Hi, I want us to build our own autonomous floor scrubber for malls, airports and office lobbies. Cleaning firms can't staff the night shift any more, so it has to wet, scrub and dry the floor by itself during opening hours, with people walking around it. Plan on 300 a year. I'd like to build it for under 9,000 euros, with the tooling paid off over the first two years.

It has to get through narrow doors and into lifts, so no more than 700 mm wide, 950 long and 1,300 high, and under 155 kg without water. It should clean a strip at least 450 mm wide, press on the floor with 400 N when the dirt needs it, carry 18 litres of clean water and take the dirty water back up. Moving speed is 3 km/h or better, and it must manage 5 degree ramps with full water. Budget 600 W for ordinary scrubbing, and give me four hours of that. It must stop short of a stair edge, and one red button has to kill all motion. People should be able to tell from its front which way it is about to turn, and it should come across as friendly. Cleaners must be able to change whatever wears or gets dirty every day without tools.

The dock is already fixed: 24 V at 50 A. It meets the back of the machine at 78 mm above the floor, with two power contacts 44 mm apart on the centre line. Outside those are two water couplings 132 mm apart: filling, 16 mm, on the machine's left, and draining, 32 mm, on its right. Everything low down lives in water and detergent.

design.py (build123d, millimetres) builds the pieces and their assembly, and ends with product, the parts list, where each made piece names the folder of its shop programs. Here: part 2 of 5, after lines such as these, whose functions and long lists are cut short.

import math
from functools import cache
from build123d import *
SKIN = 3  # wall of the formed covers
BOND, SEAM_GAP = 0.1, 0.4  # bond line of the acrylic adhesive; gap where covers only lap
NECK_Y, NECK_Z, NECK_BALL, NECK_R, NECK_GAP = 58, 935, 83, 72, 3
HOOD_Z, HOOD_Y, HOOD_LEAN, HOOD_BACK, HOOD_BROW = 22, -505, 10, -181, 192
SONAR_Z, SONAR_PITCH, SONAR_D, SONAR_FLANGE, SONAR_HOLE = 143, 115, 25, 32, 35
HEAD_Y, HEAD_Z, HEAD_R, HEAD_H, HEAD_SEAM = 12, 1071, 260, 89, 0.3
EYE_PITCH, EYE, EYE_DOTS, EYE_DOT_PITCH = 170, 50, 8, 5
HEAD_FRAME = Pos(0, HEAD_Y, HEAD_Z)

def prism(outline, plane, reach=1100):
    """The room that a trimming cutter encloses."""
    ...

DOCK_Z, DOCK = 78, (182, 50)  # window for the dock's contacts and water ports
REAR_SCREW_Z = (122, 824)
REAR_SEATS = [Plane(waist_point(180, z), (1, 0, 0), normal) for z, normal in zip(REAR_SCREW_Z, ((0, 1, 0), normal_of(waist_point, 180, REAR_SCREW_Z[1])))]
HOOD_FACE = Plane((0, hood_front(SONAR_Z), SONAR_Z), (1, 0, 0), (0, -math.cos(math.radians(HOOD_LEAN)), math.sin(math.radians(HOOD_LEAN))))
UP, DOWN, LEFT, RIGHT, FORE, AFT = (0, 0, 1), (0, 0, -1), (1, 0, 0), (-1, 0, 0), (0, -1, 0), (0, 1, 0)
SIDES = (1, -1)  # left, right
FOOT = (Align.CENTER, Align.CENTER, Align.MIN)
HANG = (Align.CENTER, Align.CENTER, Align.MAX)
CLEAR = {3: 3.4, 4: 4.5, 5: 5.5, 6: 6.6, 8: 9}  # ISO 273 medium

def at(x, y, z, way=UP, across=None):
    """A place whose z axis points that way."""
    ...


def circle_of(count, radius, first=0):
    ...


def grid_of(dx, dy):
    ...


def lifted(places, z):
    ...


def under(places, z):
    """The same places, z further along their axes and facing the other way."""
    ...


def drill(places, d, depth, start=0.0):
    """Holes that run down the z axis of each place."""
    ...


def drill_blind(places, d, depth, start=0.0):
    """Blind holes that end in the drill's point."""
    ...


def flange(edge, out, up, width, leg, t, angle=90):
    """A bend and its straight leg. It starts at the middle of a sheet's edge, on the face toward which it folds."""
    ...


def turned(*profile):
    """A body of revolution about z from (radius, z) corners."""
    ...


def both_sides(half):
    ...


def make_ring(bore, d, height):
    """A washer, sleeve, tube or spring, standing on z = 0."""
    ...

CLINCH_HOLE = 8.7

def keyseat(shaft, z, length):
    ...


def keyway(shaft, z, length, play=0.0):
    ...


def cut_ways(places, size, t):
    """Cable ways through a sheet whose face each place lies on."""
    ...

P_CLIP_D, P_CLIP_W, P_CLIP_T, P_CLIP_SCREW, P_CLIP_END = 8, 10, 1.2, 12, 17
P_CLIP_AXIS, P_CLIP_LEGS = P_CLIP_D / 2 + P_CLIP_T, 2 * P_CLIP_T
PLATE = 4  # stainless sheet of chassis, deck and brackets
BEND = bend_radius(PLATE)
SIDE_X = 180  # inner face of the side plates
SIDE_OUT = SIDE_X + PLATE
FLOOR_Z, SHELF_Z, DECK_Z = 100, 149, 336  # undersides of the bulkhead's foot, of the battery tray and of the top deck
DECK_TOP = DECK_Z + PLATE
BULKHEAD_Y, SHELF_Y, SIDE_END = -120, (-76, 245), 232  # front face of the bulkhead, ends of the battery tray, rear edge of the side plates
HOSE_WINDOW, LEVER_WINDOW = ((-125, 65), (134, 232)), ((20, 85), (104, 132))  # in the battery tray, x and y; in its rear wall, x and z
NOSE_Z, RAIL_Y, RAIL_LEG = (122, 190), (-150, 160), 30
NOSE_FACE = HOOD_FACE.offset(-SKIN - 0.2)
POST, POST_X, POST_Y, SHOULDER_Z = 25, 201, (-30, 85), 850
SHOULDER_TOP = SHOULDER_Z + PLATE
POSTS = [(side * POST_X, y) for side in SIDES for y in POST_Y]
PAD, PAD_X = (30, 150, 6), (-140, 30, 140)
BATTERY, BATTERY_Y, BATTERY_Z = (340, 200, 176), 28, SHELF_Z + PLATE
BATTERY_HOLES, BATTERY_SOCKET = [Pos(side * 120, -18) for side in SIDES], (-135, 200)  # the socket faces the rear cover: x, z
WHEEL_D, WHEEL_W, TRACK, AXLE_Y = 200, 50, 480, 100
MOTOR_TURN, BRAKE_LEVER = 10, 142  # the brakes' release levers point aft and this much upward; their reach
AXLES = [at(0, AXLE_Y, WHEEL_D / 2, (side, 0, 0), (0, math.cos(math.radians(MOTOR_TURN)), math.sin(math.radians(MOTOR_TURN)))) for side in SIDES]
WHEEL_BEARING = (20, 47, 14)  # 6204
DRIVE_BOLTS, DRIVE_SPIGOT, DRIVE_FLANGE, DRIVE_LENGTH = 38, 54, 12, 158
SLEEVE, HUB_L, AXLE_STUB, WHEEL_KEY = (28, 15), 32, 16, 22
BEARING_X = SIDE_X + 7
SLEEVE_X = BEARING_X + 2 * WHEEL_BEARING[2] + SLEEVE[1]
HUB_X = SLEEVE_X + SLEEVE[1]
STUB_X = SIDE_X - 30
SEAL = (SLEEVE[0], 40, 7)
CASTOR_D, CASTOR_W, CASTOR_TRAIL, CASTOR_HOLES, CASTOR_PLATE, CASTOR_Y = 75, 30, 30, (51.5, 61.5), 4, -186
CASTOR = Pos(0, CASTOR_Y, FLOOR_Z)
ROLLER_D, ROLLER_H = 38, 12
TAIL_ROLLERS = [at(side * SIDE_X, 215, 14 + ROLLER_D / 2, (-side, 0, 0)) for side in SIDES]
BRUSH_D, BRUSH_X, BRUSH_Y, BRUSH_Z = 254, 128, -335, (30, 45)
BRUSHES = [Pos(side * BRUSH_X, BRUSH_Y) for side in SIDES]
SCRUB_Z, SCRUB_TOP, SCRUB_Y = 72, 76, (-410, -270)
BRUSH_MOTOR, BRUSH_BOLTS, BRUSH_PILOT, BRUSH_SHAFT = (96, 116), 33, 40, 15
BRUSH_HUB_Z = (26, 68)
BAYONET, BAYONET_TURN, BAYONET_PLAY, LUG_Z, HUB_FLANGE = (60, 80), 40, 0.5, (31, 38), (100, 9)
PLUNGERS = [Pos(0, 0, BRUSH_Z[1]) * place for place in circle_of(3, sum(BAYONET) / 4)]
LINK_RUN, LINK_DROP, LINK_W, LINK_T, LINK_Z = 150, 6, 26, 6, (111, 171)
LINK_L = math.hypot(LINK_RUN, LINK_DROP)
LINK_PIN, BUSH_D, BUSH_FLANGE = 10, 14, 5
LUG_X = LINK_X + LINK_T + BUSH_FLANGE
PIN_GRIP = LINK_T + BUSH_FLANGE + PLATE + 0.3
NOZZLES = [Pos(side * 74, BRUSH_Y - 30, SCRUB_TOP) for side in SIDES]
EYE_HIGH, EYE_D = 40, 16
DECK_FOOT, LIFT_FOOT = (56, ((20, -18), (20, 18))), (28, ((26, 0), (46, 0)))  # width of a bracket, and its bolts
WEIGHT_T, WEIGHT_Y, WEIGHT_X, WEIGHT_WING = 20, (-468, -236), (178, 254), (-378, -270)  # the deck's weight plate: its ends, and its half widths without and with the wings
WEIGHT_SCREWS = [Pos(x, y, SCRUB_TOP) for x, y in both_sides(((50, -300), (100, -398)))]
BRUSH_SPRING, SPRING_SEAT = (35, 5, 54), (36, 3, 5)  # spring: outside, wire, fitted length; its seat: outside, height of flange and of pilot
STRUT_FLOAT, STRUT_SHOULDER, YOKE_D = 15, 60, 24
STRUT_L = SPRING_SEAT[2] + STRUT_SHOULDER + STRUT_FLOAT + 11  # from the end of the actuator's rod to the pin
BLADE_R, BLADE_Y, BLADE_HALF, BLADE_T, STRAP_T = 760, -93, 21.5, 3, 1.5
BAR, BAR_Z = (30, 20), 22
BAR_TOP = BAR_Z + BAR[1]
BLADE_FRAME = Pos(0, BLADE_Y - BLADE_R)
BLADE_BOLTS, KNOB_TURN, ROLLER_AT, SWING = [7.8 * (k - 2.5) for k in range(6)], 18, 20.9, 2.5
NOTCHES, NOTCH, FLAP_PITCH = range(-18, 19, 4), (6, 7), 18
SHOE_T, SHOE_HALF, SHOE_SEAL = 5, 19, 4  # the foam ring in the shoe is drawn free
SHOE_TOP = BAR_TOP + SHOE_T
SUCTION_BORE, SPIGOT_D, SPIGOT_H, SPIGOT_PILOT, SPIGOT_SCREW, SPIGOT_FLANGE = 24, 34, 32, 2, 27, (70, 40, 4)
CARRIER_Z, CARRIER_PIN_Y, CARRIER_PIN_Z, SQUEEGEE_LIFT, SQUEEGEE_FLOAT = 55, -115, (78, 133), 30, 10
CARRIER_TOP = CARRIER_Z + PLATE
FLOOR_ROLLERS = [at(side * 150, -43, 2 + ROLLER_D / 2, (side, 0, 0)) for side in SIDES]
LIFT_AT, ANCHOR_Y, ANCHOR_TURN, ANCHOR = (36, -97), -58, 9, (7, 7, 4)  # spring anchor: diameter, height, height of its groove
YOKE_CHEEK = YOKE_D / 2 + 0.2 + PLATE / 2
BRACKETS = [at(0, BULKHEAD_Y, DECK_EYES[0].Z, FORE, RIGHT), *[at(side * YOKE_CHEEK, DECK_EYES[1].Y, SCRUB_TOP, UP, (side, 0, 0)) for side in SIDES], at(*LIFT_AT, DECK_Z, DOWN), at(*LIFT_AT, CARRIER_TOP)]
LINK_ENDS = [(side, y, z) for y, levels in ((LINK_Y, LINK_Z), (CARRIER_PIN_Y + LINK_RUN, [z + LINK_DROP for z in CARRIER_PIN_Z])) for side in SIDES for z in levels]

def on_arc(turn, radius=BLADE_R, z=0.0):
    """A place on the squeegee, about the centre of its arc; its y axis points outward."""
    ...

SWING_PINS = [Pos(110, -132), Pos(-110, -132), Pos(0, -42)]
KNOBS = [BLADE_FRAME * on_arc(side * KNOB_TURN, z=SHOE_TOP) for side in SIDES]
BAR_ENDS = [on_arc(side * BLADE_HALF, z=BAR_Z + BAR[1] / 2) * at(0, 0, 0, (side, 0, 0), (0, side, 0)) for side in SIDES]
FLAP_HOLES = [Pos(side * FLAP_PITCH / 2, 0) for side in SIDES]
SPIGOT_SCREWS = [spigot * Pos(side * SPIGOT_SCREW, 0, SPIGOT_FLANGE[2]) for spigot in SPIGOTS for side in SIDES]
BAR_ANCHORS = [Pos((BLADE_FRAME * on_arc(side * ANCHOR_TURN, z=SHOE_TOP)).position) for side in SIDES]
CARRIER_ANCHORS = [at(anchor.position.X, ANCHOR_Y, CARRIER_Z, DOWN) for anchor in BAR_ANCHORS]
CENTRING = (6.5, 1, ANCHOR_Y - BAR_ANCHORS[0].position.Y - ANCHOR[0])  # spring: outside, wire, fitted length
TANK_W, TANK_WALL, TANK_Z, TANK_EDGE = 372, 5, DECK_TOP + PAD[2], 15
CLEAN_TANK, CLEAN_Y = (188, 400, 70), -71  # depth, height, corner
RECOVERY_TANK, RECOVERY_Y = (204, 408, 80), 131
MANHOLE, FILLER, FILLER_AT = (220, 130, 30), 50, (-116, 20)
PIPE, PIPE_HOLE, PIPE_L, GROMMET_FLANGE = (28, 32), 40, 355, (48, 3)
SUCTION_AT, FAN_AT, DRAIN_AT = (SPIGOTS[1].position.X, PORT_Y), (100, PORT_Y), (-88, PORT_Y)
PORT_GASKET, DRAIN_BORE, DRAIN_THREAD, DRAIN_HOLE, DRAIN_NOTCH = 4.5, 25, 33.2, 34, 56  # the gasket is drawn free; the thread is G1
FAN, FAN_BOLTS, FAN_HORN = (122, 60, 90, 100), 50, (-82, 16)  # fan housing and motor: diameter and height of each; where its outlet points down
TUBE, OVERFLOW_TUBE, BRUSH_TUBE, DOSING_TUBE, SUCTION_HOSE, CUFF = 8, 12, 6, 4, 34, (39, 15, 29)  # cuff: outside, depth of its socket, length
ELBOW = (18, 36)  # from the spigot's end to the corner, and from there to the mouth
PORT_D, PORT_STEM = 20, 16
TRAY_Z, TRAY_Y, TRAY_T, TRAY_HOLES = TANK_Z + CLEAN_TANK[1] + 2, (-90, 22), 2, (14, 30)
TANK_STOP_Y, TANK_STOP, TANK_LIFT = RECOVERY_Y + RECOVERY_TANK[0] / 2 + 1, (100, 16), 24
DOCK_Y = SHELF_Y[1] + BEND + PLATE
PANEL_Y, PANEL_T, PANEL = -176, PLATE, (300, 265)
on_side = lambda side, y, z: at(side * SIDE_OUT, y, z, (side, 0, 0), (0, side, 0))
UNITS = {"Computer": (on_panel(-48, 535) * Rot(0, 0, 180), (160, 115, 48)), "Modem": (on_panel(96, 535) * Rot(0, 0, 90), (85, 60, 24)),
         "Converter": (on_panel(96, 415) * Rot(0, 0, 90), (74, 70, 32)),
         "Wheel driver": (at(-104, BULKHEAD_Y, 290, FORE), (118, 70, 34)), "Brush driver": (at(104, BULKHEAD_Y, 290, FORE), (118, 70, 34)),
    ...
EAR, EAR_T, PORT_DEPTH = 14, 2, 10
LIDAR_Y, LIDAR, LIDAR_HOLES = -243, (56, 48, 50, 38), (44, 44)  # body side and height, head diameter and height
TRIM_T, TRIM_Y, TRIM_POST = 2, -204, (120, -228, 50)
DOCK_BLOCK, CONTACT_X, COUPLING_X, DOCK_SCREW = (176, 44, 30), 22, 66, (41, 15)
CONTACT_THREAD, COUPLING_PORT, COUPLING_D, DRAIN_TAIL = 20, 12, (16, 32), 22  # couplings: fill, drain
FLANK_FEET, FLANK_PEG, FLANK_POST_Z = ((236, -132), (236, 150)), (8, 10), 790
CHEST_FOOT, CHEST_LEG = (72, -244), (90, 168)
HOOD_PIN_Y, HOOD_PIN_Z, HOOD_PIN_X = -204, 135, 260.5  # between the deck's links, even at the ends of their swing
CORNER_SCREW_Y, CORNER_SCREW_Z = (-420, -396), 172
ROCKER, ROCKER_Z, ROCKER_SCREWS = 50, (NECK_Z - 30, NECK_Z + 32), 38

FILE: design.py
EAR_GAP, NECK_EAR, NECK_EAR_SCREWS = 1, (50, 10), 30
NECK_EAR_Y = ROCKER / 2 + EAR_GAP
# Two pins in the rocker swing in slots of the ears, and stop a head that is pushed or has no power before it meets the shoulders
ROLL_RANGE, ROLL_OVERRUN, ROLL_PIN, ROLL_PIN_R, ROLL_PIN_DEPTH = 15, 1, (6, 18), 22, 11
ROLL_PIN_SEAT, ROLL_SLOT = ROLL_PIN[0] - 0.01, (7, 7)  # N7; the slot's width and depth
ROLL_SLOT_TURN = ROLL_RANGE + ROLL_OVERRUN - math.degrees((ROLL_SLOT[0] - ROLL_PIN[0]) / 2 / ROLL_PIN_R)
SERVO, SERVO_HOLES, SERVO_SHAFT = (44, 34), 34, (8, 21)
POST_D, POST_BOLTS, SLEEVE_WEB, SLEEVE_TOP = 30, 9, 3, 992
HEAD_PLATE_Z, HEAD_PLATE_T, EYE_WALL_Y = 1034, 5, -136
HEAD_SCREW_R, HEAD_SCREW_TURNS, HEAD_SEAT = 205, (-25, 57, 123, 205), 6
HEAD_SCREWS = [HEAD_FRAME * Rot(0, 0, turn) for turn in HEAD_SCREW_TURNS]
GRILLE_Y, GRILLE, GRILLE_SLOT = -56, (16, 28, 34, 36, 34, 28, 16), (2, 5)  # slot lengths; their width and pitch
CHIN_VENTS = [(side * 106, 52) for side in SIDES]
EYE_BOARD, EYE_BOARD_HOLES, EYE_BOARD_RISE = (72, 68), (64, 56), 6  # the board's middle lies this far over the eye's
EYE_PLUG = (-11, 28)  # on the board's back; the wall behind it is notched
EYE_BOARDS = [at(side * EYE_PITCH / 2, EYE_WALL_Y, HEAD_Z + EYE_BOARD_RISE, FORE) for side in SIDES]
VISOR_T, MASK_T = 3, 2
NECK_FRAME = Pos(0, NECK_Y, NECK_Z)
SPEAKER_AT = at(0, GRILLE_Y, HEAD_PLATE_Z, DOWN)
UNITS["Speaker"] = (SPEAKER_AT, (56, 56, 28))
UNITS["Amplifier"] = (at(0, 130, HEAD_PLATE_Z + HEAD_PLATE_T), (70, 50, 18))


def ear_screws(*units):
    return [UNITS[unit][0] * Pos(side * (UNITS[unit][1][0] + EAR) / 2, 0, EAR_T) for unit in units for side in SIDES]


PANEL_UNITS, BULKHEAD_UNITS = ("Computer", "Modem", "Converter"), ("Wheel driver", "Brush driver")
SIDE_UNITS = {1: ("Water pump", "Strainer", "Water valve", "Dosing pump", "Fill valve"), -1: ("Contactor", "Main fuse", "Fuse block", "Charge diode")}
NOSE_UNITS, HEAD_UNITS = ("Left drop sensor", "Right drop sensor"), ("Speaker", "Amplifier")
REAR_UNITS = ("Left rear drop sensor", "Right rear drop sensor", "Isolator", "Rear sonar")
DRIVE_SCREWS = [axle * Pos(0, 0, SIDE_OUT + DRIVE_FLANGE) * hole for axle in AXLES for hole in circle_of(4, DRIVE_BOLTS, 45)]
CASTOR_SCREWS = [CASTOR * hole * Pos(0, 0, PLATE) for hole in grid_of(*CASTOR_HOLES)]
BRACKET_SCREWS = [bracket * at(*bolt, -PLATE, DOWN) for bracket, (_, bolts) in zip(BRACKETS, 3 * [DECK_FOOT] + 2 * [LIFT_FOOT]) for bolt in bolts]
BATTERY_SCREWS = [Pos(0, BATTERY_Y) * hole * at(0, 0, SHELF_Z, DOWN) for hole in BATTERY_HOLES]
CORNER_SCREWS = [at(side * (SIDE_OUT + 4), y, CORNER_SCREW_Z, (side, 0, 0)) for side in SIDES for y in CORNER_SCREW_Y]
POST_SCREWS = [at(x, y, DECK_Z - PLATE, DOWN) for x, y in POSTS]
SHOULDER_SCREWS = [at(x, y, SHOULDER_TOP) for x, y in POSTS]
DECK_SCREWS = [at(side * (POST_X + 4), RAIL_Y[0] + 15, DECK_TOP) for side in SIDES]
FAN_SCREWS = [Pos(*FAN_AT, DECK_TOP) * hole for hole in circle_of(3, FAN_BOLTS, 30)]
LIDAR_SCREWS = [Pos(side * LIDAR_HOLES[0] / 2, LIDAR_Y, DECK_TOP) for side in SIDES]
PANEL_SCREWS = [Pos(x, PANEL_Y - 20, DECK_TOP + PANEL_T) for x in (-130, 0, 130)]
TANK_STOP_SCREWS = [Pos(side * 35, TANK_STOP_Y + 21, DECK_TOP + PLATE) for side in SIDES]
TRIM_POSTS = [at(side * TRIM_POST[0], TRIM_POST[1], DECK_Z, DOWN) for side in SIDES]
TRAY_SCREWS = [at(side * (POST_X - POST / 2 - TRAY_T), POST_Y[0], TRAY_Z + z, (-side, 0, 0)) for side in SIDES for z in TRAY_HOLES]
FLANK_PEGS = [Pos(side * x, y, DECK_TOP) for side in SIDES for x, y in FLANK_FEET]
FLANK_SCREWS = [at(side * (POST_X - POST / 2), POST_Y[1], FLANK_POST_Z, (-side, 0, 0)) for side in SIDES]
CHEST_SCREWS = [at(side * x, y, z, DOWN) for (x, y), z in ((CHEST_FOOT, DECK_Z), (CHEST_LEG, SHOULDER_Z)) for side in SIDES]
REAR_SCREWS = [seat.offset(SEAM_GAP + SKIN).location for seat in REAR_SEATS]
TAB_GAP = 0.5  # from the rear cover to its tab
REAR_POST, REAR_POST_L = at(0, DOCK_Y, REAR_SCREW_Z[0], AFT), 40
HOOD_PINS = [at(side * SIDE_OUT, HOOD_PIN_Y, HOOD_PIN_Z, (side, 0, 0)) for side in SIDES]
HOOD_SCREWS = [pin * Pos(0, 0, HOOD_PIN_X + SKIN + 2.1 - SIDE_OUT) for pin in HOOD_PINS]
BUMPER_FACE, BUMPER_RAIL_T = HOOD_FACE.offset(0.1), 3
BUMPER_SCREWS = [BUMPER_FACE.location * Pos(x, -77, BUMPER_RAIL_T) for x in (-150, -50, 50, 150)]
DOCK_FRAME = at(0, DOCK_Y, DOCK_Z, AFT)
DOCK_SCREWS = [DOCK_FRAME * at(side * DOCK_SCREW[0], DOCK_SCREW[1], -PLATE, DOWN) for side in SIDES]
NECK_EARS = [NECK_FRAME * at(0, side * NECK_EAR_Y, 0, (0, side, 0), (-side, 0, 0)) for side in SIDES]
NECK_SCREWS = [at(x * NECK_EAR_SCREWS / 2, NECK_Y + y * (NECK_EAR_Y + NECK_EAR[1] / 2), SHOULDER_Z, DOWN) for x in SIDES for y in SIDES]
# Ways for leads and hoses, each with its grommet, and the clips that relieve the leads which flex
DECK_WAY, WALL_WAY, ROUND_WAY, HEAD_WAY = (34, 24), (70, 36), (36, 36), (70, 34)
DECK_WAYS = [at(x, y, DECK_TOP, UP, AFT) for x, y in both_sides(((166, -186), (235, -68), (235, 112)))]
WALL_WAYS = [place for side in SIDES for place in (on_side(side, 178, 185), at(side * 115, BULKHEAD_Y, 205, FORE))]
ROUND_WAYS = [*[on_side(side, -155, 240) for side in SIDES], Pos(0, 205, SHOULDER_TOP)]
HEAD_WAYS = [at(side * 50, NECK_Y, HEAD_PLATE_Z + HEAD_PLATE_T, UP, AFT) for side in SIDES]
CLIPS = [*[at(side * 150, BULKHEAD_Y, 170, FORE, (-side, 0, 0)) for side in SIDES], at(130, -22, SHOULDER_Z, DOWN), Pos(50, -25, HEAD_PLATE_Z + HEAD_PLATE_T)]
CLIP_SCREWS = [clip * Pos(P_CLIP_SCREW, 0, P_CLIP_LEGS) for clip in CLIPS]


def side_plate(side):
    x = side * (SIDE_X + PLATE / 2)
    nose = [(NOSE_FACE.origin.Y + (z - NOSE_FACE.origin.Z) * math.tan(math.radians(HOOD_LEAN)) + 14, z) for z in NOSE_Z]
    top = DECK_Z - PLATE - BEND
    with BuildPart() as plate:
        with BuildSketch(Plane.YZ.offset(x)):
            with BuildLine():
                FilletPolyline((RAIL_Y[1], top), (SIDE_END, top - 40), (SIDE_END, 22), (198, 22), (160, 46), (50, 46), (-50, 90), (-205, 90), (-225, NOSE_Z[0]), nose[0], radius=10)
                FilletPolyline(nose[1], (-235, NOSE_Z[1]), (-195, 225), (-195, top - 45), (RAIL_Y[0], top), radius=10)
                Line(*nose)
                Line((RAIL_Y[0], top), (RAIL_Y[1], top))
            make_face()
            with Locations((AXLE_Y, WHEEL_D / 2)):
                Circle(DRIVE_SPIGOT / 2 + 0.15, mode=Mode.SUBTRACT)
            with Locations(*[(y, z) for hand, y, z in LINK_ENDS if hand == side]):
                Circle(LINK_PIN / 2, mode=Mode.SUBTRACT)
        extrude(amount=PLATE / 2, both=True)
        add(flange((side * SIDE_OUT, sum(RAIL_Y) / 2, top), UP, (side, 0, 0), RAIL_Y[1] - RAIL_Y[0], RAIL_LEG, PLATE))
        drill(DRIVE_SCREWS, CLEAR[8], 30)
        drill(POST_SCREWS, CLEAR[8], 10)
        drill(DECK_SCREWS, CLEAR[6], 10)
        cut_ways(WALL_WAYS[::2], WALL_WAY, PLATE)
        cut_ways(ROUND_WAYS[:2], ROUND_WAY, PLATE)
        drill(ear_screws(*SIDE_UNITS[side]) + CORNER_SCREWS, 4, 10)
        drill(TAIL_ROLLERS, 6, PLATE)
        drill(HOOD_PINS, CLEAR[5], 10)
    return plate.part


def make_left_side_plate():
    return side_plate(1)


def make_right_side_plate():
    return side_plate(-1)


def make_bulkhead():
    """Crosses the chassis behind the brushes; its foot carries the castor, and is welded to the side plates like its wall."""
    foot, toe, heel = FLOOR_Z + PLATE + BEND, CASTOR_Y - 42, BULKHEAD_Y - 45
    with BuildPart() as wall:
        with BuildSketch(Plane.XZ.offset(-BULKHEAD_Y)):
            Polygon(*both_sides([(SIDE_X, foot), (SIDE_X, DECK_Z - 10), (SIDE_X - 10, DECK_Z - 2)]), align=None)
        extrude(amount=-PLATE)
        add(flange((0, BULKHEAD_Y, foot), DOWN, FORE, 2 * SIDE_X, BULKHEAD_Y - BEND - toe, PLATE))
        with BuildSketch(Plane.XY.offset(FLOOR_Z)):
            for side in SIDES:
                Polygon(*[(side * x, y) for x, y in ((SIDE_X, heel), (60, toe), (SIDE_X, toe))][::side], align=None)
        extrude(amount=PLATE, mode=Mode.SUBTRACT)
        cut_ways(WALL_WAYS[1::2], WALL_WAY, PLATE)
        drill(CASTOR_SCREWS + BRACKET_SCREWS[:2], CLEAR[6], PLATE)
        drill(ear_screws(*BULKHEAD_UNITS) + CLIP_SCREWS[:2], 4, 10)
    return wall.part


def window(across, along):
    """A rounded opening between these ends, in the sketch at hand."""
    with Locations((sum(across) / 2, sum(along) / 2)):
        return RectangleRounded(abs(across[1] - across[0]), along[1] - along[0], 8, mode=Mode.PRIVATE)


def make_battery_tray():
    """Lies over the drive motors. Its rear wall carries the dock block and the isolator, and a hand reaches the brakes' levers through it."""
    with BuildPart() as tray:
        with BuildSketch(Plane.XY.offset(SHELF_Z)):
            Polygon(*both_sides([(SIDE_X, y) for y in SHELF_Y]), align=None)
            add(window(*HOSE_WINDOW), mode=Mode.SUBTRACT)
        extrude(amount=PLATE)
        add(flange((0, SHELF_Y[1], SHELF_Z), AFT, DOWN, 2 * (SIDE_X - PLATE), SHELF_Z - BEND - (DOCK_Z - DOCK_BLOCK[1] / 2 - 2), PLATE))
        with BuildSketch(Plane.XZ.offset(-DOCK_Y)):
            for side in SIDES:
                add(window([side * x for x in LEVER_WINDOW[0]], LEVER_WINDOW[1]))
        extrude(amount=PLATE, mode=Mode.SUBTRACT)
        drill(BATTERY_SCREWS, CLEAR[6], PLATE)
        drill(DOCK_SCREWS, CLEAR[5], 10)
        drill([DOCK_FRAME * Pos(x, 0) for x in (-CONTACT_X, CONTACT_X, COUPLING_X)], 21, 10)
        drill([DOCK_FRAME * Pos(-COUPLING_X, 0)], COUPLING_D[1] + 1, 10)
        drill(ear_screws(*REAR_UNITS), 4, 10)
        drill([REAR_POST], 6, PLATE)
    return tray.part


def make_nose_plate():
    edge = SIDE_X - PLATE - BEND
    with BuildPart() as plate:
        with BuildSketch(NOSE_FACE):
            with Locations((0, -29)):
                RectangleRounded(2 * edge, 158, 6)
            with GridLocations(SONAR_PITCH, 0, 3, 1):
                Circle(SONAR_D / 2 + 0.05, mode=Mode.SUBTRACT)
        extrude(amount=-PLATE)
        for side in SIDES:
            add(flange(NOSE_FACE.from_local_coords((side * edge, 14, -PLATE)), (side, 0, 0), -NOSE_FACE.z_dir, 60, 24, PLATE))
        drill(BUMPER_SCREWS, 10, 14)  # the bumper's nuts find them, and carry the front of the hood
    return plate.part


def rear_tab(seat, z, up):
    """Where the tab for a screw of the rear cover leaves its plate, and how far it is bent."""
    angle = 90 + math.degrees(math.asin(seat.z_dir.dot(Vector(up))))
    lean, rise = math.radians(angle - 90), abs(seat.origin.Z - z) - BEND
    return seat.origin.Y + SEAM_GAP - TAB_GAP - (BEND + PLATE - rise * math.sin(lean)) / math.cos(lean), angle


def make_top_deck():
    with BuildPart() as deck:
        with BuildSketch(Plane.XY.offset(DECK_Z)):
            with BuildLine():
                FilletPolyline(*both_sides([(56, 272), (120, 256), (190, 228), (252, 168), (252, -150), (205, -196), (92, -264)]), radius=5, close=True)
            make_face()
            with Locations(SUCTION_AT):
                Circle(SPIGOT_D / 2 + 0.15, mode=Mode.SUBTRACT)
            with Locations(FAN_AT):
                Circle(PIPE[0] / 2, mode=Mode.SUBTRACT)
            with Locations((DRAIN_AT[0], DRAIN_AT[1] + 50)):  # the drain valve comes out with its tank
                SlotCenterToCenter(100, DRAIN_NOTCH, rotation=90, mode=Mode.SUBTRACT)
        extrude(amount=PLATE)
        cut_ways(DECK_WAYS, DECK_WAY, PLATE)
        drill(POST_SCREWS, CLEAR[8], 10)
        drill(FLANK_PEGS, FLANK_PEG[0] + 0.4, PLATE)
        drill(DECK_SCREWS + BRACKET_SCREWS[6:8], CLEAR[6], 10)
        drill(FAN_SCREWS + CHEST_SCREWS[:2], CLEAR[5], 10)
        drill(LIDAR_SCREWS, CLEAR[4], 10)
        drill(SPIGOT_SCREWS[2:], 5, 10)
        drill(PANEL_SCREWS + TANK_STOP_SCREWS + TRIM_POSTS, 4, 10)
    return deck.part


def make_upright():
    length = SHOULDER_Z - DECK_TOP
    across = lambda z: at(POST / 2, 0, z - DECK_TOP, LEFT)
    with BuildPart() as post:
        Box(POST, POST, length, align=FOOT)
        drill_blind([at(0, 0, 0, DOWN), at(0, 0, length)], 8, 24)
        drill([across(TRAY_Z + z) for z in TRAY_HOLES], 5, POST)
        drill([across(FLANK_POST_Z)], CLEAR[5], POST)
    return post.part


def make_shoulder_plate():
    end, angle = rear_tab(REAR_SEATS[1], SHOULDER_Z, DOWN)
    with BuildPart() as plate:
        with BuildSketch(Plane.XY.offset(SHOULDER_Z)):
            with BuildLine():
                half = [(13, end), (13, end - 14), (110, 215), (POST_X + 15, POST_Y[1] + 45), (POST_X + 15, POST_Y[0] - 16)]
                FilletPolyline(*both_sides(half), radius=5)
                Line(half[0], (-13, end))
            make_face()
            with Locations((-115, NECK_Y), (115, NECK_Y)):
                RectangleRounded(110, 110, 15, mode=Mode.SUBTRACT)
        extrude(amount=PLATE)
        cut_ways(ROUND_WAYS[2:], ROUND_WAY, PLATE)
        add(flange((0, end, SHOULDER_Z), AFT, DOWN, 26, 32, PLATE, angle))
        drill(SHOULDER_SCREWS, CLEAR[8], 10)
        drill(NECK_SCREWS + CHEST_SCREWS[2:], CLEAR[5], 10)
        drill(REAR_SCREWS[1:], CLINCH_HOLE, 12)
        drill(CLIP_SCREWS[2:3] + ear_screws("Safety relay"), 4, 10)
    return plate.part


def make_pad():
    with BuildPart() as pad:
        with BuildSketch():
            RectangleRounded(*PAD[:2], 4)
        extrude(amount=PAD[2])
    return pad.part


def make_battery():
    with BuildPart() as case:
        with BuildSketch():
            RectangleRounded(*BATTERY[:2], 15)
        extrude(amount=BATTERY[2])
        with Locations((BATTERY_SOCKET[0], BATTERY[1] / 2, BATTERY_SOCKET[1] - BATTERY_Z)):
            Box(44, 30, 24, mode=Mode.SUBTRACT)
        with Locations((0, BATTERY[1] / 2, BATTERY[2] - 45)):  # grip
            Box(120, 36, 30, mode=Mode.SUBTRACT)
        drill(under(BATTERY_HOLES, 0), 6, 14)
    return case.part


# ---------------------------------------------------------------- drive wheels and castor
def make_drive_motor():
    """Encoder, brake, motor and planetary gearbox in a row; the mounting face is z = 0. The lever frees the brake, so that the robot can be pushed."""
    pilot = WHEEL_BEARING[1] / 2 - 0.02
    with BuildPart() as case:
        add(turned((0, -DRIVE_LENGTH), (25, -DRIVE_LENGTH), (25, -150), (38, -150), (38, -124), (34, -124), (34, -121), (40, -121), (40, -60), (37, -60), (37, -57),
                   (40, -57), (40, -18), (45, -18), (45, 0), (pilot, 0), (pilot, BEARING_X - SIDE_X), (20, BEARING_X - SIDE_X), (20, 0), (15.05, 0), (15.05, -29.95), (18.05, -29.95), (18.05, -36), (0, -36)))
        with Locations((-38, 0, -100)):  # plug
            Box(18, 24, 26)
        with Locations((0, 0, -139)):  # the lever is drawn fixed, with the brake on
            Box(BRAKE_LEVER, 12, 6, align=(Align.MIN, Align.CENTER, Align.CENTER))
        drill(circle_of(4, DRIVE_BOLTS, 45), 8, 17)
    return case.part


def make_drive_output():
    with BuildPart() as output:
        add(turned((0, 0), (15, 0), (15, -30), (18, -30), (18, -36), (0, -36)))
        Cylinder(AXLE_STUB / 2, 32, align=HANG, mode=Mode.SUBTRACT)
        keyway(AXLE_STUB, -32, 32)
    return output.part


def make_bearing_housing():
    """Its flange lies on z = 0; the motor's pilot shuts the bearings in."""
    bore, seat, end = WHEEL_BEARING[1] / 2, SLEEVE_X - SIDE_OUT, SLEEVE_X - SIDE_OUT + SEAL[2] + 1
    with BuildPart() as housing:
        add(turned((bore, -PLATE + 1), (bore + 0.5, -PLATE + 0.5), (DRIVE_SPIGOT / 2 - 0.5, -PLATE + 0.5), (DRIVE_SPIGOT / 2, -PLATE + 1), (DRIVE_SPIGOT / 2, 0), (46.5, 0), (47, 0.5),
                   (47, DRIVE_FLANGE - 0.5), (46.5, DRIVE_FLANGE), (29, DRIVE_FLANGE), (29, end - 1), (28, end), (SEAL[1] / 2 + 0.5, end), (SEAL[1] / 2, end - 0.5), (SEAL[1] / 2, seat), (bore, seat)))
        drill([Pos(0, 0, DRIVE_FLANGE) * hole for hole in circle_of(4, DRIVE_BOLTS, 45)], CLEAR[8], DRIVE_FLANGE)
    return housing.part


AXLE_KEYS = ((AXLE_STUB, STUB_X + 15), (WHEEL_BEARING[0], HUB_X + HUB_L / 2))


def make_axle():
    r, stub, end = WHEEL_BEARING[0] / 2, AXLE_STUB / 2 - 0.01, HUB_X + HUB_L - 1
    with BuildPart() as axle:
        add(turned((0, STUB_X), (stub - 1, STUB_X), (stub, STUB_X + 1), (stub, BEARING_X - 5), (13, BEARING_X - 5), (13, BEARING_X), (r, BEARING_X), (r, end - 1), (r - 1, end), (0, end)))
        for shaft, z in AXLE_KEYS:
            keyseat(shaft, z, WHEEL_KEY)
        drill_blind([Pos(0, 0, end)], 8, 22)
    return axle.part


def sleeve(bore, d, length):
    with BuildPart() as ring:
        add(make_ring(bore, d, length))
        chamfer(ring.edges().filter_by(GeomType.CIRCLE), 0.4)
    return ring.part


def make_axle_sleeve():
    return sleeve(WHEEL_BEARING[0] + 0.1, *SLEEVE)


def make_bearing_spacer():
    return sleeve(41, WHEEL_BEARING[1] - 0.1, SLEEVE[1])


def make_wheel_centre():
    inner, outer = (TRACK - WHEEL_W) / 2, (TRACK + WHEEL_W) / 2
    with BuildPart() as wheel:
        add(turned((10, HUB_X), (22, HUB_X), (24, HUB_X + 9), (74, HUB_X + 9), (76, inner), (84, inner), (84, outer), (24, outer), (22, HUB_X + HUB_L), (10, HUB_X + HUB_L)))
        keyway(WHEEL_BEARING[0], HUB_X, HUB_L)
    return wheel.part


def make_tyre():
    with BuildPart() as tyre:
        with Locations((0, 0, TRACK / 2)):
            Cylinder(WHEEL_D / 2, WHEEL_W)
        fillet(tyre.edges().filter_by(GeomType.CIRCLE), 8)
        with Locations((0, 0, TRACK / 2)):
            Cylinder(84, WHEEL_W, mode=Mode.SUBTRACT)
    return tyre.part


def make_castor_plate():
    with BuildPart() as plate:
        with BuildSketch():
            RectangleRounded(67, 77, 6)
            with GridLocations(*CASTOR_HOLES, 2, 2):
                Circle(CLEAR[6] / 2, mode=Mode.SUBTRACT)
        extrude(amount=-CASTOR_PLATE)
        add(turned((0, -CASTOR_PLATE), (18, -CASTOR_PLATE), (23, -7), (5, -7), (5, -14.1), (8, -14.1), (6, -16.5), (0, -16.5)))  # race and king pin
    return plate.part


def make_castor_fork():
    axle = CASTOR_D / 2 - FLOOR_Z
    with BuildPart() as fork:
        with BuildSketch(Plane.YZ):
            Polygon((-25, -11.5), (-25, -20), (CASTOR_TRAIL - 9, axle - 8), (CASTOR_TRAIL + 10, axle - 8), (25, -11.5), align=None)
        extrude(amount=16 + CASTOR_PLATE, both=True)
        with Locations((0, 0, -14)):
            Box(32, 100, 100, align=HANG, mode=Mode.SUBTRACT)
        with Locations((0, 0, -11.5)):
            Cone(25, 23, 4.5, align=FOOT)
        Cylinder(5.1, 40, mode=Mode.SUBTRACT)
        with Locations(at(0, CASTOR_TRAIL, axle, LEFT)):
            Cylinder(4, 40)
    return fork.part


def make_castor_wheel():
    with BuildPart() as wheel:
        with Locations(at(0, CASTOR_TRAIL, CASTOR_D / 2 - FLOOR_Z, LEFT)):
            Cylinder(CASTOR_D / 2, CASTOR_W)
            fillet(wheel.edges().filter_by(GeomType.CIRCLE), 4)
            Cylinder(9, 31.6)
            Cylinder(4.05, 32, mode=Mode.SUBTRACT)
    return wheel.part


# ---------------------------------------------------------------- brush deck
def make_brush_deck():
    edge, lug = LUG_X - BEND, LINK_Z[1] - LINK_DROP + 14
    with BuildPart() as deck:
        with BuildSketch(Plane.XY.offset(SCRUB_Z)):
            Polygon(*both_sides([(150, SCRUB_Y[0]), (edge, BRUSH_Y - 30), (edge, BRUSH_Y + 30), (150, SCRUB_Y[1])]), align=None)
            with Locations(*BRUSHES):
                Circle(BRUSH_PILOT / 2 + 0.15, mode=Mode.SUBTRACT)
        extrude(amount=PLATE)
        for side in SIDES:
            add(flange((side * edge, BRUSH_Y, SCRUB_TOP), (side, 0, 0), UP, 60, lug - SCRUB_TOP - BEND, PLATE))
        for y, way in zip(SCRUB_Y, (FORE, AFT)):  # stiffening edges
            add(flange((0, y, SCRUB_TOP), way, UP, 300, 20, PLATE))
        drill([at(side * (LUG_X + PLATE), BRUSH_Y, z - LINK_DROP, (side, 0, 0)) for side in SIDES for z in LINK_Z], LINK_PIN, PLATE)
        drill(BRUSH_SCREWS + BRACKET_SCREWS[2:6] + WEIGHT_SCREWS, CLEAR[6], PLATE)
        drill(NOZZLES, CLEAR[8], PLATE)
    return deck.part


def make_deck_weight():
    """Lies close over the brushes, where it keeps their splash down. The spring can only press with what holds the nose down, so this gives the rest of the brush load."""
    with BuildPart() as weight:
        with BuildSketch(Plane.XY.offset(SCRUB_Z)):
            (body, wing), (front, rear) = WEIGHT_X, WEIGHT_Y
            Polygon(*both_sides([(body, front), (body, WEIGHT_WING[0]), *[(wing, y) for y in WEIGHT_WING], (body, WEIGHT_WING[1]), (body, rear)]), align=None)
            with Locations((0, CASTOR_Y)):
                Circle(CASTOR_TRAIL + CASTOR_D / 2 + 8, mode=Mode.SUBTRACT)
            fillet(vertices(), 10)
            for places, r in ((BRUSHES, HUB_FLANGE[0] / 2 + 6), (NOZZLES, 12)):
                with Locations(*[tuple(place.position)[:2] for place in places]):
                    Circle(r, mode=Mode.SUBTRACT)
        extrude(amount=-WEIGHT_T)
        drill(under(BRACKET_SCREWS[2:6], 0), 13, WEIGHT_T)
        drill(WEIGHT_SCREWS, 6, PLATE + WEIGHT_T)
    return weight.part


BRUSH_SCREWS = [brush * hole * at(0, 0, SCRUB_Z, DOWN) for brush in BRUSHES for hole in circle_of(4, BRUSH_BOLTS, 45)]
BRUSH_KEY, BRUSH_SHAFT_END = (32, sum(BRUSH_HUB_Z) / 2), BRUSH_HUB_Z[0] + 1


def make_brush_motor():
    d, high = BRUSH_MOTOR
    with BuildPart() as case:
        add(turned((0, 20), (10.05, 20), (10.05, -PLATE + 0.5), (BRUSH_PILOT / 2, -PLATE + 0.5), (BRUSH_PILOT / 2, 0), (d / 2, 0), (d / 2, 48), (d / 2 - 3, 48), (d / 2 - 3, 52),
                   (d / 2, 52), (d / 2, high - 6), (d / 2 - 6, high), (0, high)))
        with Locations((0, d / 2, 95)):  # plug
            Box(24, 20, 22)
        drill([hole * at(0, 0, 0, DOWN) for hole in circle_of(4, BRUSH_BOLTS, 45)], 6, 12)
    return case.part

def make_brush_shaft():
    r, collar = BRUSH_SHAFT / 2 - 0.01, BRUSH_HUB_Z[1]
    with BuildPart() as shaft:
        add(turned((0, BRUSH_SHAFT_END), (r, BRUSH_SHAFT_END), (r, collar), (17, collar), (17, SCRUB_Z), (10, SCRUB_Z), (10, SCRUB_TOP + 20), (0, SCRUB_TOP + 20)))
        keyseat(BRUSH_SHAFT, BRUSH_KEY[1], BRUSH_KEY[0])
        drill([at(0, 0, BRUSH_SHAFT_END, DOWN)], 6, 16)
    return shaft.part


def sector(inner, outer, z0, z1, turn, span):
    with BuildPart() as block:
        with BuildSketch(Plane.XZ.rotated((0, 0, turn - span / 2))):
            Polygon((inner, z0), (outer, z0), (outer, z1), (inner, z1), align=None)
        revolve(axis=Axis.Z, revolution_arc=span)
    return block.part


LUG_W, LUG_TURNS = 18, (60, 180, 300)


@cache
def hub_lugs():
    with BuildSketch() as star:
        Circle(BAYONET[0] / 2)
        for turn in LUG_TURNS:
            Rectangle(BAYONET[1], LUG_W, rotation=turn, align=(Align.MIN, Align.CENTER))
        Circle(BAYONET[1] / 2, mode=Mode.INTERSECT)
        fillet([v for v in star.vertices() if abs(abs(Vector(v)) - BAYONET[0] / 2) < 0.01], 3.5)
    return star.sketch


def make_brush_hub():
    """Is keyed and screwed to the shaft, and takes the brush with a twist; three ball plungers keep it there."""
    (low, top), rim, back = BRUSH_HUB_Z, HUB_FLANGE[0] / 2, BRUSH_Z[1] + HUB_FLANGE[1]
    bore, neck = BRUSH_SHAFT / 2, BAYONET[0] / 2
    with BuildPart() as hub:
        add(turned((bore, low), (neck - 1, low), (neck, low + 1), (neck, BRUSH_Z[1]), (rim, BRUSH_Z[1]), (rim, back - 1), (rim - 1, back), (22, back),
                   (22, top - 1), (21, top), (bore + 0.5, top), (bore, top - 0.5)))
        with BuildSketch(Plane.XY.offset(LUG_Z[0])):
            add(hub_lugs())
            Circle(neck - 2, mode=Mode.SUBTRACT)
        extrude(amount=LUG_Z[1] - LUG_Z[0])
        keyway(BRUSH_SHAFT, low, top - low)
        drill(PLUNGERS, 6, HUB_FLANGE[1], -HUB_FLANGE[1])
    return hub.part


def make_plunger():
    """Its ball stands 1 out, behind the edge of a notch in the brush."""
    with BuildPart() as plunger:
        Cylinder(3, 14, align=FOOT)
        with Locations((0, 0, 0.75)):
            Sphere(1.75)
        with Locations((0, 0, 14)):
            Box(6, 1, 1.2, align=HANG, mode=Mode.SUBTRACT)
    return plunger.part


def make_brush():
    """Three notches let the hub's lugs in; either sense of rotation drives them against a stop."""
    ledge, notch = LUG_Z[1] + BAYONET_PLAY, 50
    with BuildPart() as brush:
        with BuildSketch():  # tufts
            Circle(BRUSH_D / 2 - 6)
            with PolarLocations(BRUSH_D / 2 - 6, 44):
                Circle(6)
            Circle(72, mode=Mode.SUBTRACT)
        extrude(amount=BRUSH_Z[0])
        add(turned((BAYONET[1] / 2 + 2, BRUSH_Z[0]), (BRUSH_D / 2 - 3, BRUSH_Z[0]), (BRUSH_D / 2 - 3, BRUSH_Z[1] - 4), (BRUSH_D / 2 - 9, BRUSH_Z[1]), (BAYONET[0] / 2 + 0.2, BRUSH_Z[1]),
                   (BAYONET[0] / 2 + 0.2, ledge), (BAYONET[1] / 2 + 2, ledge)))
        for turn in (0, 120, 240):
            add(sector(BAYONET[0] / 2 + 4, BAYONET[1] / 2 + 3, BRUSH_Z[0], LUG_Z[1] + 1, turn + 60, 2 * (60 - BAYONET_TURN - 15.5)))
            add(sector(BAYONET[0] / 2 - 1, BAYONET[1] / 2 + 1, LUG_Z[1], BRUSH_Z[1], turn, notch), mode=Mode.SUBTRACT)
            with Locations(*[Rot(0, 0, turn + side * notch / 2) * Pos(sum(BAYONET) / 4, 0, ledge) * Rot(45, 0, 0) for side in SIDES]):  # lead-ins for the lugs
                Box((BAYONET[1] - BAYONET[0]) / 2 + 3, 3, 3, mode=Mode.SUBTRACT)
        drill([Pos(0, 0, BRUSH_Z[1]) * hole for hole in circle_of(9, 62)], 14, BRUSH_Z[1])  # water runs through
    return brush.part


def make_link():
    with BuildPart() as link:
        with BuildSketch():
            SlotCenterToCenter(LINK_L, LINK_W)
            with GridLocations(LINK_L, 0, 2, 1):
                Circle(BUSH_D / 2, mode=Mode.SUBTRACT)
        extrude(amount=LINK_T / 2, both=True)
    return link.part


def make_link_bush():
    """The flange keeps the link off the plate."""
    r, fit = LINK_PIN / 2 + 0.05, BUSH_D / 2 + 0.03
    return turned((r, -LINK_T + 0.1), (fit - 0.4, -LINK_T + 0.1), (fit, -LINK_T + 0.5), (fit, 0), (10, 0), (10, BUSH_FLANGE - 0.1), (r, BUSH_FLANGE - 0.1))


def headed_pin(d, grip, groove, width):
    r, end = d / 2 - 0.02, -grip - width - 2
    return turned((0, end), (r - 0.5, end), (r, end + 0.5), (r, -grip - width), (groove / 2, -grip - width), (groove / 2, -grip), (r, -grip), (r, 0), (r + 3, 0), (r + 3, 2.5), (r + 2.5, 3), (0, 3))


def make_link_pin():
    return headed_pin(LINK_PIN, PIN_GRIP, 8, 1.1)  # groove for DIN 6799 8


def make_eye_pin():
    return headed_pin(6, EYE_D + 0.2, 5, 0.8)  # groove for DIN 6799 5


def make_strut_pin():
    return headed_pin(6, 2 * YOKE_CHEEK + PLATE + 0.2, 5, 0.8)  # groove for DIN 6799 5


def make_spring_seat():
    """The strut's screw clamps it to the end of the actuator's rod, which is z = 0."""
    d, flange_t, high = SPRING_SEAT
    return turned((3.1, 0), (d / 2, 0), (d / 2, flange_t), (YOKE_D / 2, flange_t), (YOKE_D / 2, high), (3.1, high))


def make_brush_spring():
    return make_ring(BRUSH_SPRING[0] - 2 * BRUSH_SPRING[1], BRUSH_SPRING[0], BRUSH_SPRING[2])


def make_strut_yoke():
    """Slides on the strut's screw, whose head lifts it; its nose guides the spring and stops on the seat."""
    r, rim, nose, seat = YOKE_D / 2, SPRING_SEAT[0] / 2, SPRING_SEAT[2] + STRUT_FLOAT, SPRING_SEAT[1] + BRUSH_SPRING[2]
    head, end = SPRING_SEAT[2] + STRUT_SHOULDER, STRUT_L + 8
    with BuildPart() as yoke:
        add(turned((4, nose), (r - 1, nose), (r, nose + 1), (r, seat), (rim, seat), (rim, seat + 4), (r, seat + 4), (r, end - 1), (r - 1, end), (7, end), (7, head), (4, head)))
        drill([at(r, 0, STRUT_L, LEFT)], 6, YOKE_D)
    return yoke.part


def eye_bracket(foot, play=0):
    width, bolts = foot
    with BuildPart() as bracket:
        with BuildSketch(Plane.YZ):
            Polygon(*both_sides([(width / 2, PLATE + BEND), (width / 2, 18), (9, EYE_HIGH + 4), (5, EYE_HIGH + 8)]), align=None)
            with Locations((0, EYE_HIGH - play / 2)):
                if play:
                    SlotOverall(6 + play, 6.4, rotation=90, mode=Mode.SUBTRACT)
                else:
                    Circle(3, mode=Mode.SUBTRACT)
        extrude(amount=PLATE / 2, both=True)
        add(flange((PLATE / 2, 0, PLATE + BEND), DOWN, LEFT, width, bolts[1][0] + 3, PLATE))
        drill([Pos(*bolt, PLATE) for bolt in bolts], CLEAR[6], PLATE)
    return bracket.part


def make_deck_bracket():
    """Its bolts stand far apart, for the actuator pushes at a slant."""
    return eye_bracket(DECK_FOOT)


def make_eye_bracket():
    return eye_bracket(LIFT_FOOT)


def make_float_bracket():
    """The pin lifts the squeegee by the top of the slot, and runs on down it once the blades stand on the floor."""
    return eye_bracket(LIFT_FOOT, SQUEEGEE_FLOAT)


def fork_eye(z, inward, depth):
    """The slot and the pin hole of an actuator's eye."""
    with Locations((0, 0, z + inward * (depth - 15))):
        Box(PLATE + 0.6, 40, 30, mode=Mode.SUBTRACT)
    with Locations(at(0, 0, z, LEFT)):
        Cylinder(3.03, 30, mode=Mode.SUBTRACT)


def make_actuator(length, stroke, slot):
    """Gearbox, tube and motor; the rear pin is the origin. The nut runs in the tube from one end switch to the other."""
    nut = length - 110
    with BuildPart() as case:
        with Locations((0, 0, -8)):
            Cylinder(EYE_D / 2, 26, align=FOOT)
        with BuildSketch(Plane.XY.offset(18)):
            with Locations((16, 0)):
                SlotCenterToCenter(32, 30)
        extrude(amount=22)
        with Locations((0, 0, 40)):
            Cylinder(13, length + stroke[0] - 64, align=FOOT)
        with Locations((32, 0, 40)):
            Cylinder(15, 62, align=FOOT)
        with Locations((0, 0, nut + stroke[0])):
            Cylinder(10.05, stroke[1] - stroke[0] + 12, align=FOOT, mode=Mode.SUBTRACT)
            Cylinder(EYE_D / 2 + 0.05, length, align=FOOT, mode=Mode.SUBTRACT)
        fork_eye(0, 1, slot)
    return case.part


def make_actuator_rod(length, slot=0):
    """It ends in an eye with a slot, or else in a tapped hole."""
    nut, end = length - 110, length + (8 if slot else 0)
    with BuildPart() as rod:
        add(turned((0, nut), (10, nut), (10, nut + 12), (EYE_D / 2, nut + 12), (EYE_D / 2, end), (0, end)))
        if slot:
            fork_eye(length, -1, slot)
        else:
            drill([Pos(0, 0, end)], 6, 12)
    return rod.part


def make_nozzle():
    return turned((2, -12), (4, -12), (4, 0), (7, 0), (7, 6), (6, 6), (6, 20), (BRUSH_TUBE / 2, 20), (BRUSH_TUBE / 2, 6), (2, 6))


# ---------------------------------------------------------------- squeegee
def arc_strip(inner, outer, z0, z1):
    with BuildPart() as strip:
        add(sector(inner, outer, z0, z1, 90, 2 * BLADE_HALF))
        drill([on_arc(turn, outer + 1, BAR_Z + BAR[1] / 2) * at(0, 0, 0, AFT) for turn in BLADE_BOLTS], CLEAR[5], outer - inner + 2)
    return strip.part


BAR_IN, BAR_OUT = BLADE_R - BAR[0] / 2, BLADE_R + BAR[0] / 2


def make_squeegee_bar():
    with BuildPart() as bar:
        add(arc_strip(BAR_IN, BAR_OUT, BAR_Z, BAR_TOP))
        drill([on_arc(0, z=BAR_TOP)], SUCTION_BORE, BAR[1])
        drill([on_arc(side * turn, z=BAR_TOP) for side in SIDES for turn in (KNOB_TURN, ROLLER_AT)], 6, BAR[1])
        drill_blind([end * hole for end in BAR_ENDS for hole in FLAP_HOLES], 4, 12)
    return bar.part


def make_front_blade():
    """Its notches let the water into the suction channel."""
    with BuildPart() as blade:
        add(arc_strip(BAR_IN - BLADE_T, BAR_IN, 0, BAR_TOP))
        with Locations(*[on_arc(turn, BAR_IN) for turn in NOTCHES]):
            Box(NOTCH[0], 12, 2 * NOTCH[1], mode=Mode.SUBTRACT)
    return blade.part


def make_rear_blade():
    return arc_strip(BAR_OUT, BAR_OUT + BLADE_T, 0, BAR_TOP)


def make_front_strap():
    return arc_strip(BAR_IN - BLADE_T - STRAP_T, BAR_IN - BLADE_T, BAR_Z, BAR_TOP)


def make_rear_strap():
    return arc_strip(BAR_OUT + BLADE_T, BAR_OUT + BLADE_T + STRAP_T, BAR_Z, BAR_TOP)


def make_end_flap():
    """Shuts the suction channel at its end, so that the air comes in by the notches."""
    with BuildPart() as flap:
        with BuildSketch():
            with Locations((0, BAR[1] / 2)):
                Rectangle(BAR[0] + 2 * BLADE_T, BAR_TOP, align=(Align.CENTER, Align.MAX))
            with Locations(*FLAP_HOLES):
                Circle(CLEAR[4] / 2, mode=Mode.SUBTRACT)
        extrude(amount=BLADE_T)
    return flap.part


def make_squeegee_shoe():
    """Two knobs clamp the bar under it, in slots that are open to the back: slackened, or in a snag, the bar slides out."""
    flat = lambda turn, radius: tuple((BLADE_FRAME * on_arc(turn, radius)).position)[:2]
    ear, tail = SWING_PINS[0].position, SWING_PINS[2].position
    with BuildPart() as shoe:
        with BuildSketch(Plane.XY.offset(BAR_TOP)):
            half = [(40, BLADE_Y - 22), (ear.X - 14, ear.Y - 13), (ear.X + 30, ear.Y - 13), flat(SHOE_HALF, BAR_IN - 6), flat(SHOE_HALF, BAR_OUT), flat(ANCHOR_TURN, BAR_OUT + 3), (40, BLADE_Y + 24), (12, tail.Y + 12)]
            Polygon(*both_sides(half), align=None)
            fillet(vertices(), 5)
            with Locations((0, BLADE_Y)):
                Circle(SPIGOT_D / 2 + 0.15, mode=Mode.SUBTRACT)
            with Locations(*[(knob.position.X, knob.position.Y + BAR[0] / 2) for knob in KNOBS]):
                SlotCenterToCenter(BAR[0], CLEAR[6], rotation=90, mode=Mode.SUBTRACT)
        extrude(amount=SHOE_T)
        drill(lifted(SWING_PINS, SHOE_TOP), 6, SHOE_T)
        drill(SPIGOT_SCREWS[:2], 5, 10)
        drill(BAR_ANCHORS, 4, SHOE_T)
    return shoe.part


def make_shoe_seal():
    return make_ring(SUCTION_BORE, SPIGOT_D, SHOE_SEAL)


def make_spigot():
    """A suction hose's cuff sits on it; the squeegee swings about its neck."""
    length, width, t = SPIGOT_FLANGE
    with BuildPart() as spigot:
        with BuildSketch():
            SlotOverall(length, width)
        extrude(amount=t)
        add(turned((0, -SPIGOT_PILOT), (SPIGOT_D / 2, -SPIGOT_PILOT), (SPIGOT_D / 2, 14), (PIPE[1] / 2, 16), (PIPE[1] / 2, SPIGOT_H - 8), (PIPE[1] / 2 + 0.6, SPIGOT_H - 7), (15, SPIGOT_H), (0, SPIGOT_H)))
        Hole(SUCTION_BORE / 2)
        drill([Pos(side * SPIGOT_SCREW, 0, t) for side in SIDES], CLEAR[5], t)
    return spigot.part


def make_hose_cuff():
    """Drawn free: its spigot stretches it."""
    outer, socket, length = CUFF
    return turned((PIPE[1] / 2 - 0.5, -socket), (outer / 2, -socket), (outer / 2, length - socket), (SUCTION_HOSE / 2, length - socket), (SUCTION_HOSE / 2, 0), (PIPE[1] / 2 - 0.5, 0))


def make_elbow_cuff():
    """Drawn free; the hose leaves it toward +y."""
    (outer, socket, length), (rise, run) = CUFF, ELBOW
    with BuildPart() as elbow:
        for d, mode in ((outer, Mode.ADD), (PIPE[1] - 1, Mode.SUBTRACT)):
            with BuildSketch(Plane.XY.offset(-socket)):
                Circle(d / 2)
            with BuildLine() as way:
                FilletPolyline((0, 0, -socket), (0, 0, rise), (0, run, rise), radius=outer / 2 + 0.5)
            sweep(path=way.line, mode=mode)
        drill([at(0, run, rise, AFT)], SUCTION_HOSE, length - socket)
    return elbow.part


def make_carrier():
    """Hangs on the links by its two lugs, and runs on a roller at each of its tabs."""
    edge, lug, tab, roller = LUG_X - BEND, 34, 30, FLOOR_ROLLERS[0].position
    inner, ear = roller.X - PLATE - BEND, SWING_PINS[0].position
    with BuildPart() as carrier:
        with BuildSketch(Plane.XY.offset(CARRIER_Z)):
            Polygon(*both_sides([(40, BLADE_Y - 22), (ear.X - 16, ear.Y - 18), (ear.X + 30, ear.Y - 18), (edge, CARRIER_PIN_Y - lug / 2), (edge, CARRIER_PIN_Y + lug / 2),
                                 (inner, roller.Y - tab), (inner, roller.Y + tab / 2)]), align=None)
            with Locations((0, BLADE_Y)):
                Circle(SPIGOT_D / 2 + 0.3, mode=Mode.SUBTRACT)
            for pin in SWING_PINS:  # slots that limit the swing
                arm = pin.position - Vector(0, BLADE_Y)
                with Locations(pin):
                    SlotCenterToCenter(2 * arm.length * math.radians(SWING) - 0.4, 8.4, rotation=90 + math.degrees(math.atan2(arm.Y, arm.X)), mode=Mode.SUBTRACT)
        extrude(amount=PLATE)
        for side in SIDES:
            add(flange((side * edge, CARRIER_PIN_Y, CARRIER_TOP), (side, 0, 0), UP, lug, CARRIER_PIN_Z[1] + 14 - CARRIER_TOP - BEND, PLATE))
            add(flange((side * inner, roller.Y, CARRIER_Z), (side, 0, 0), DOWN, tab, CARRIER_Z - BEND - roller.Z + 9, PLATE))
        drill([at(side * (LUG_X + PLATE), CARRIER_PIN_Y, z, (side, 0, 0)) for side in SIDES for z in CARRIER_PIN_Z], LINK_PIN, PLATE)
        drill(FLOOR_ROLLERS, 6, PLATE)
        drill(BRACKET_SCREWS[8:], CLEAR[6], PLATE)
        drill(CARRIER_ANCHORS, 4, PLATE)
    return carrier.part


SWING_SHOULDER = CARRIER_TOP - SHOE_TOP
SLIDE_PAD = CARRIER_Z - SHOE_TOP - 0.4


def make_slide_pad():
    return sleeve(8.1, 22, SLIDE_PAD)


def make_roller():
    r = ROLLER_D / 2
    return turned((4.05, 0.1), (8, 0.1), (8, 1), (r - 1, 1), (r, 2), (r, ROLLER_H - 1.1), (r - 1, ROLLER_H - 0.1), (4.05, ROLLER_H - 0.1))


def make_spring_anchor():
    d, high, groove = ANCHOR
    return turned((0, -PLATE), (2, -PLATE), (2, 0), (d / 2, 0), (d / 2, groove - 1.2), (1.5, groove - 1.2), (1.5, groove + 1.2), (d / 2, groove + 1.2), (d / 2, high), (0, high))


def make_centring_spring():
    return make_ring(CENTRING[0] - 2 * CENTRING[1], CENTRING[0], CENTRING[2])


# ---------------------------------------------------------------- tanks and water
TANK_RIBS, TANK_RIB = (130, 235), (16, 10)  # two grooves round each tank stiffen its walls against 12 kPa of suction: half width, depth


@cache
def tank_body(size, wall=0.0):
    depth, high, corner = size
    lean, mitre = TANK_RIB[1], wall * math.tan(math.pi / 8)
    levels = [(wall, 0)]
    for z in TANK_RIBS:
        levels += [(z - TANK_RIB[0] - mitre, 0), (z - TANK_RIB[0] + lean - mitre, lean), (z + TANK_RIB[0] - lean + mitre, lean), (z + TANK_RIB[0] + mitre, 0)]
    with BuildPart() as body:
        for z, inset in levels + [(high - wall, 0)]:
            with BuildSketch(Plane.XY.offset(z)):
                RectangleRounded(TANK_W - 2 * (wall + inset), depth - 2 * (wall + inset), corner - wall - inset)
        loft(ruled=True)
        ends = body.edges().group_by(Axis.Z)
        fillet(ends[0] + ends[-1], TANK_EDGE - wall)
    return body.part


# Outlet, inlet and overflow on the left; low and full switch on the right
CLEAN_PORTS = [at(side * TANK_W / 2, y, z, (side, 0, 0)) for side, y, z in ((1, -10, 34), (1, 13, 372), (1, -17, 371), (-1, -10, 70), (-1, -10, 360))]
RECOVERY_PORTS = [at(40, RECOVERY_TANK[0] / 2, 332, AFT)]  # its full switch
CLEAN_FRAME, RECOVERY_FRAME = Pos(0, CLEAN_Y, TANK_Z), Pos(0, RECOVERY_Y, TANK_Z)
*PIPES, DRAIN = [Pos(x, y - RECOVERY_Y) for x, y in (SUCTION_AT, FAN_AT, DRAIN_AT)]


def make_clean_tank():
    with BuildPart() as tank:
        add(tank_body(CLEAN_TANK))
        add(tank_body(CLEAN_TANK, TANK_WALL), mode=Mode.SUBTRACT)
        drill([Pos(*FILLER_AT, CLEAN_TANK[1])], FILLER, TANK_WALL + 1)
        drill(CLEAN_PORTS, PORT_D, TANK_WALL + 1)
    return tank.part


@cache
def manhole(grow=0.0):
    with BuildSketch() as opening:
        RectangleRounded(MANHOLE[0] + 2 * grow, MANHOLE[1] + 2 * grow, MANHOLE[2] + grow)
    return opening.sketch


LID_NUTS, LID_NUT_D = [Pos(side * (MANHOLE[0] / 2 + 23), 0, RECOVERY_TANK[1]) for side in SIDES], 7


def make_lid_nut():
    """Its collar stops the lid. The bulge that is set behind the wall isn't drawn"""
    return turned((0, -12), (LID_NUT_D / 2, -12), (LID_NUT_D / 2, 0), (5.5, 0), (5.5, LID_GAP), (2.5, LID_GAP), (2.5, -10), (0, -10))


def make_thumb_screw():
    return turned((0, -12), (2.5, -12), (2.5, 0), (5, 0), (5, 7.5), (10, 7.5), (10, 11.5), (0, 11.5))


def make_recovery_tank():
    """It drains through its floor. To be rinsed it lifts over the tank stop and comes out at the back."""
    with BuildPart() as tank:
        add(tank_body(RECOVERY_TANK))
        add(tank_body(RECOVERY_TANK, TANK_WALL), mode=Mode.SUBTRACT)
        add(prism(manhole(), Plane.XY.offset(RECOVERY_TANK[1] - 10), 20), mode=Mode.SUBTRACT)
        drill([pipe * at(0, 0, 0, DOWN) for pipe in PIPES], PIPE_HOLE, TANK_WALL + 1)
        drill([DRAIN * at(0, 0, 0, DOWN)], DRAIN_HOLE, TANK_WALL + 1)
        drill(RECOVERY_PORTS, PORT_D, TANK_WALL + 1)
        drill(LID_NUTS, LID_NUT_D, TANK_WALL + 1)
    return tank.part


LID_GASKET, LID_GAP, LID_LAP, LID_T = 4, 2.8, 16, 2  # the gasket free and squeezed


def make_lid_gasket():
    with BuildPart() as gasket:
        with BuildSketch():
            add(manhole(LID_LAP))
            add(manhole(2), mode=Mode.SUBTRACT)
        extrude(amount=LID_GASKET)
    return gasket.part


def make_tank_lid():
    """Two thumb screws draw it onto its gasket, and the suction holds it there."""
    reach = LID_NUTS[0].position.X
    with BuildPart() as lid:
        with BuildSketch():
            add(manhole(LID_LAP))
            SlotCenterToCenter(2 * reach, 20)
        extrude(amount=LID_T)
        drill([Pos(side * reach, 0, LID_T) for side in SIDES], CLEAR[5], LID_T)
    return lid.part


def make_standpipe():
    return make_ring(*PIPE, PIPE_L)


def make_grommet():
    """Drawn free: pipe and hole squeeze it by a fifth."""
    bore, rim, (d, t) = PIPE[1] / 2 - 0.6, PIPE_HOLE / 2 + 0.4, GROMMET_FLANGE
    return turned((bore, -t), (d / 2, -t), (d / 2, 0), (rim, 0), (rim, TANK_WALL + 8), (bore, TANK_WALL + 8))


def make_port_gasket():
    """The tank stands on it with a pipe and its seal, and squeezes it by a third."""
    return make_ring(PIPE[0], GROMMET_FLANGE[0], PORT_GASKET)


DRAIN_FLANGE, DRAIN_SEAL, DRAIN_VALVE = (48, 2), (2, 1.6), (46, 62)  # the seal free and squeezed; the valve's body


def make_drain_fitting():
    """Its flange lies in the tank; the tank's underside is z = 0."""
    bore, r, seat = DRAIN_BORE / 2, DRAIN_THREAD / 2, TANK_WALL + DRAIN_SEAL[1]
    return turned((bore, -15), (r, -15), (r, seat), (DRAIN_FLANGE[0] / 2, seat), (DRAIN_FLANGE[0] / 2 - 2, seat + DRAIN_FLANGE[1]), (bore, seat + DRAIN_FLANGE[1]))


def make_drain_valve():
    """Screws onto the fitting and clamps the tank's floor. It is shut only to carry the tank; ball and lever are drawn fixed and open"""
    d, length = DRAIN_VALVE
    with BuildPart() as valve:
        add(turned((0, 0), (d / 2, 0), (d / 2, -length + 4), (d / 2 - 4, -length), (PIPE[1] / 2, -length), (PIPE[1] / 2, -length - DRAIN_TAIL), (0, -length - DRAIN_TAIL)))
        with Locations(at(0, 0, -length / 2 - 6, AFT)):
            Cylinder(7, d / 2 + 14, align=FOOT)
        with Locations((0, d / 2 + 14, -length / 2 - 6)):
            Box(14, 6, 50)
        drill([Pos()], DRAIN_BORE, length + DRAIN_TAIL)
        drill([Pos()], DRAIN_THREAD, 18)
    return valve.part


BASKET, BASKET_WALL, BASKET_SLOT, BASKET_SEAT, BASKET_HOOD = (88, 70, 76), 2, (2, 56), 15, 28
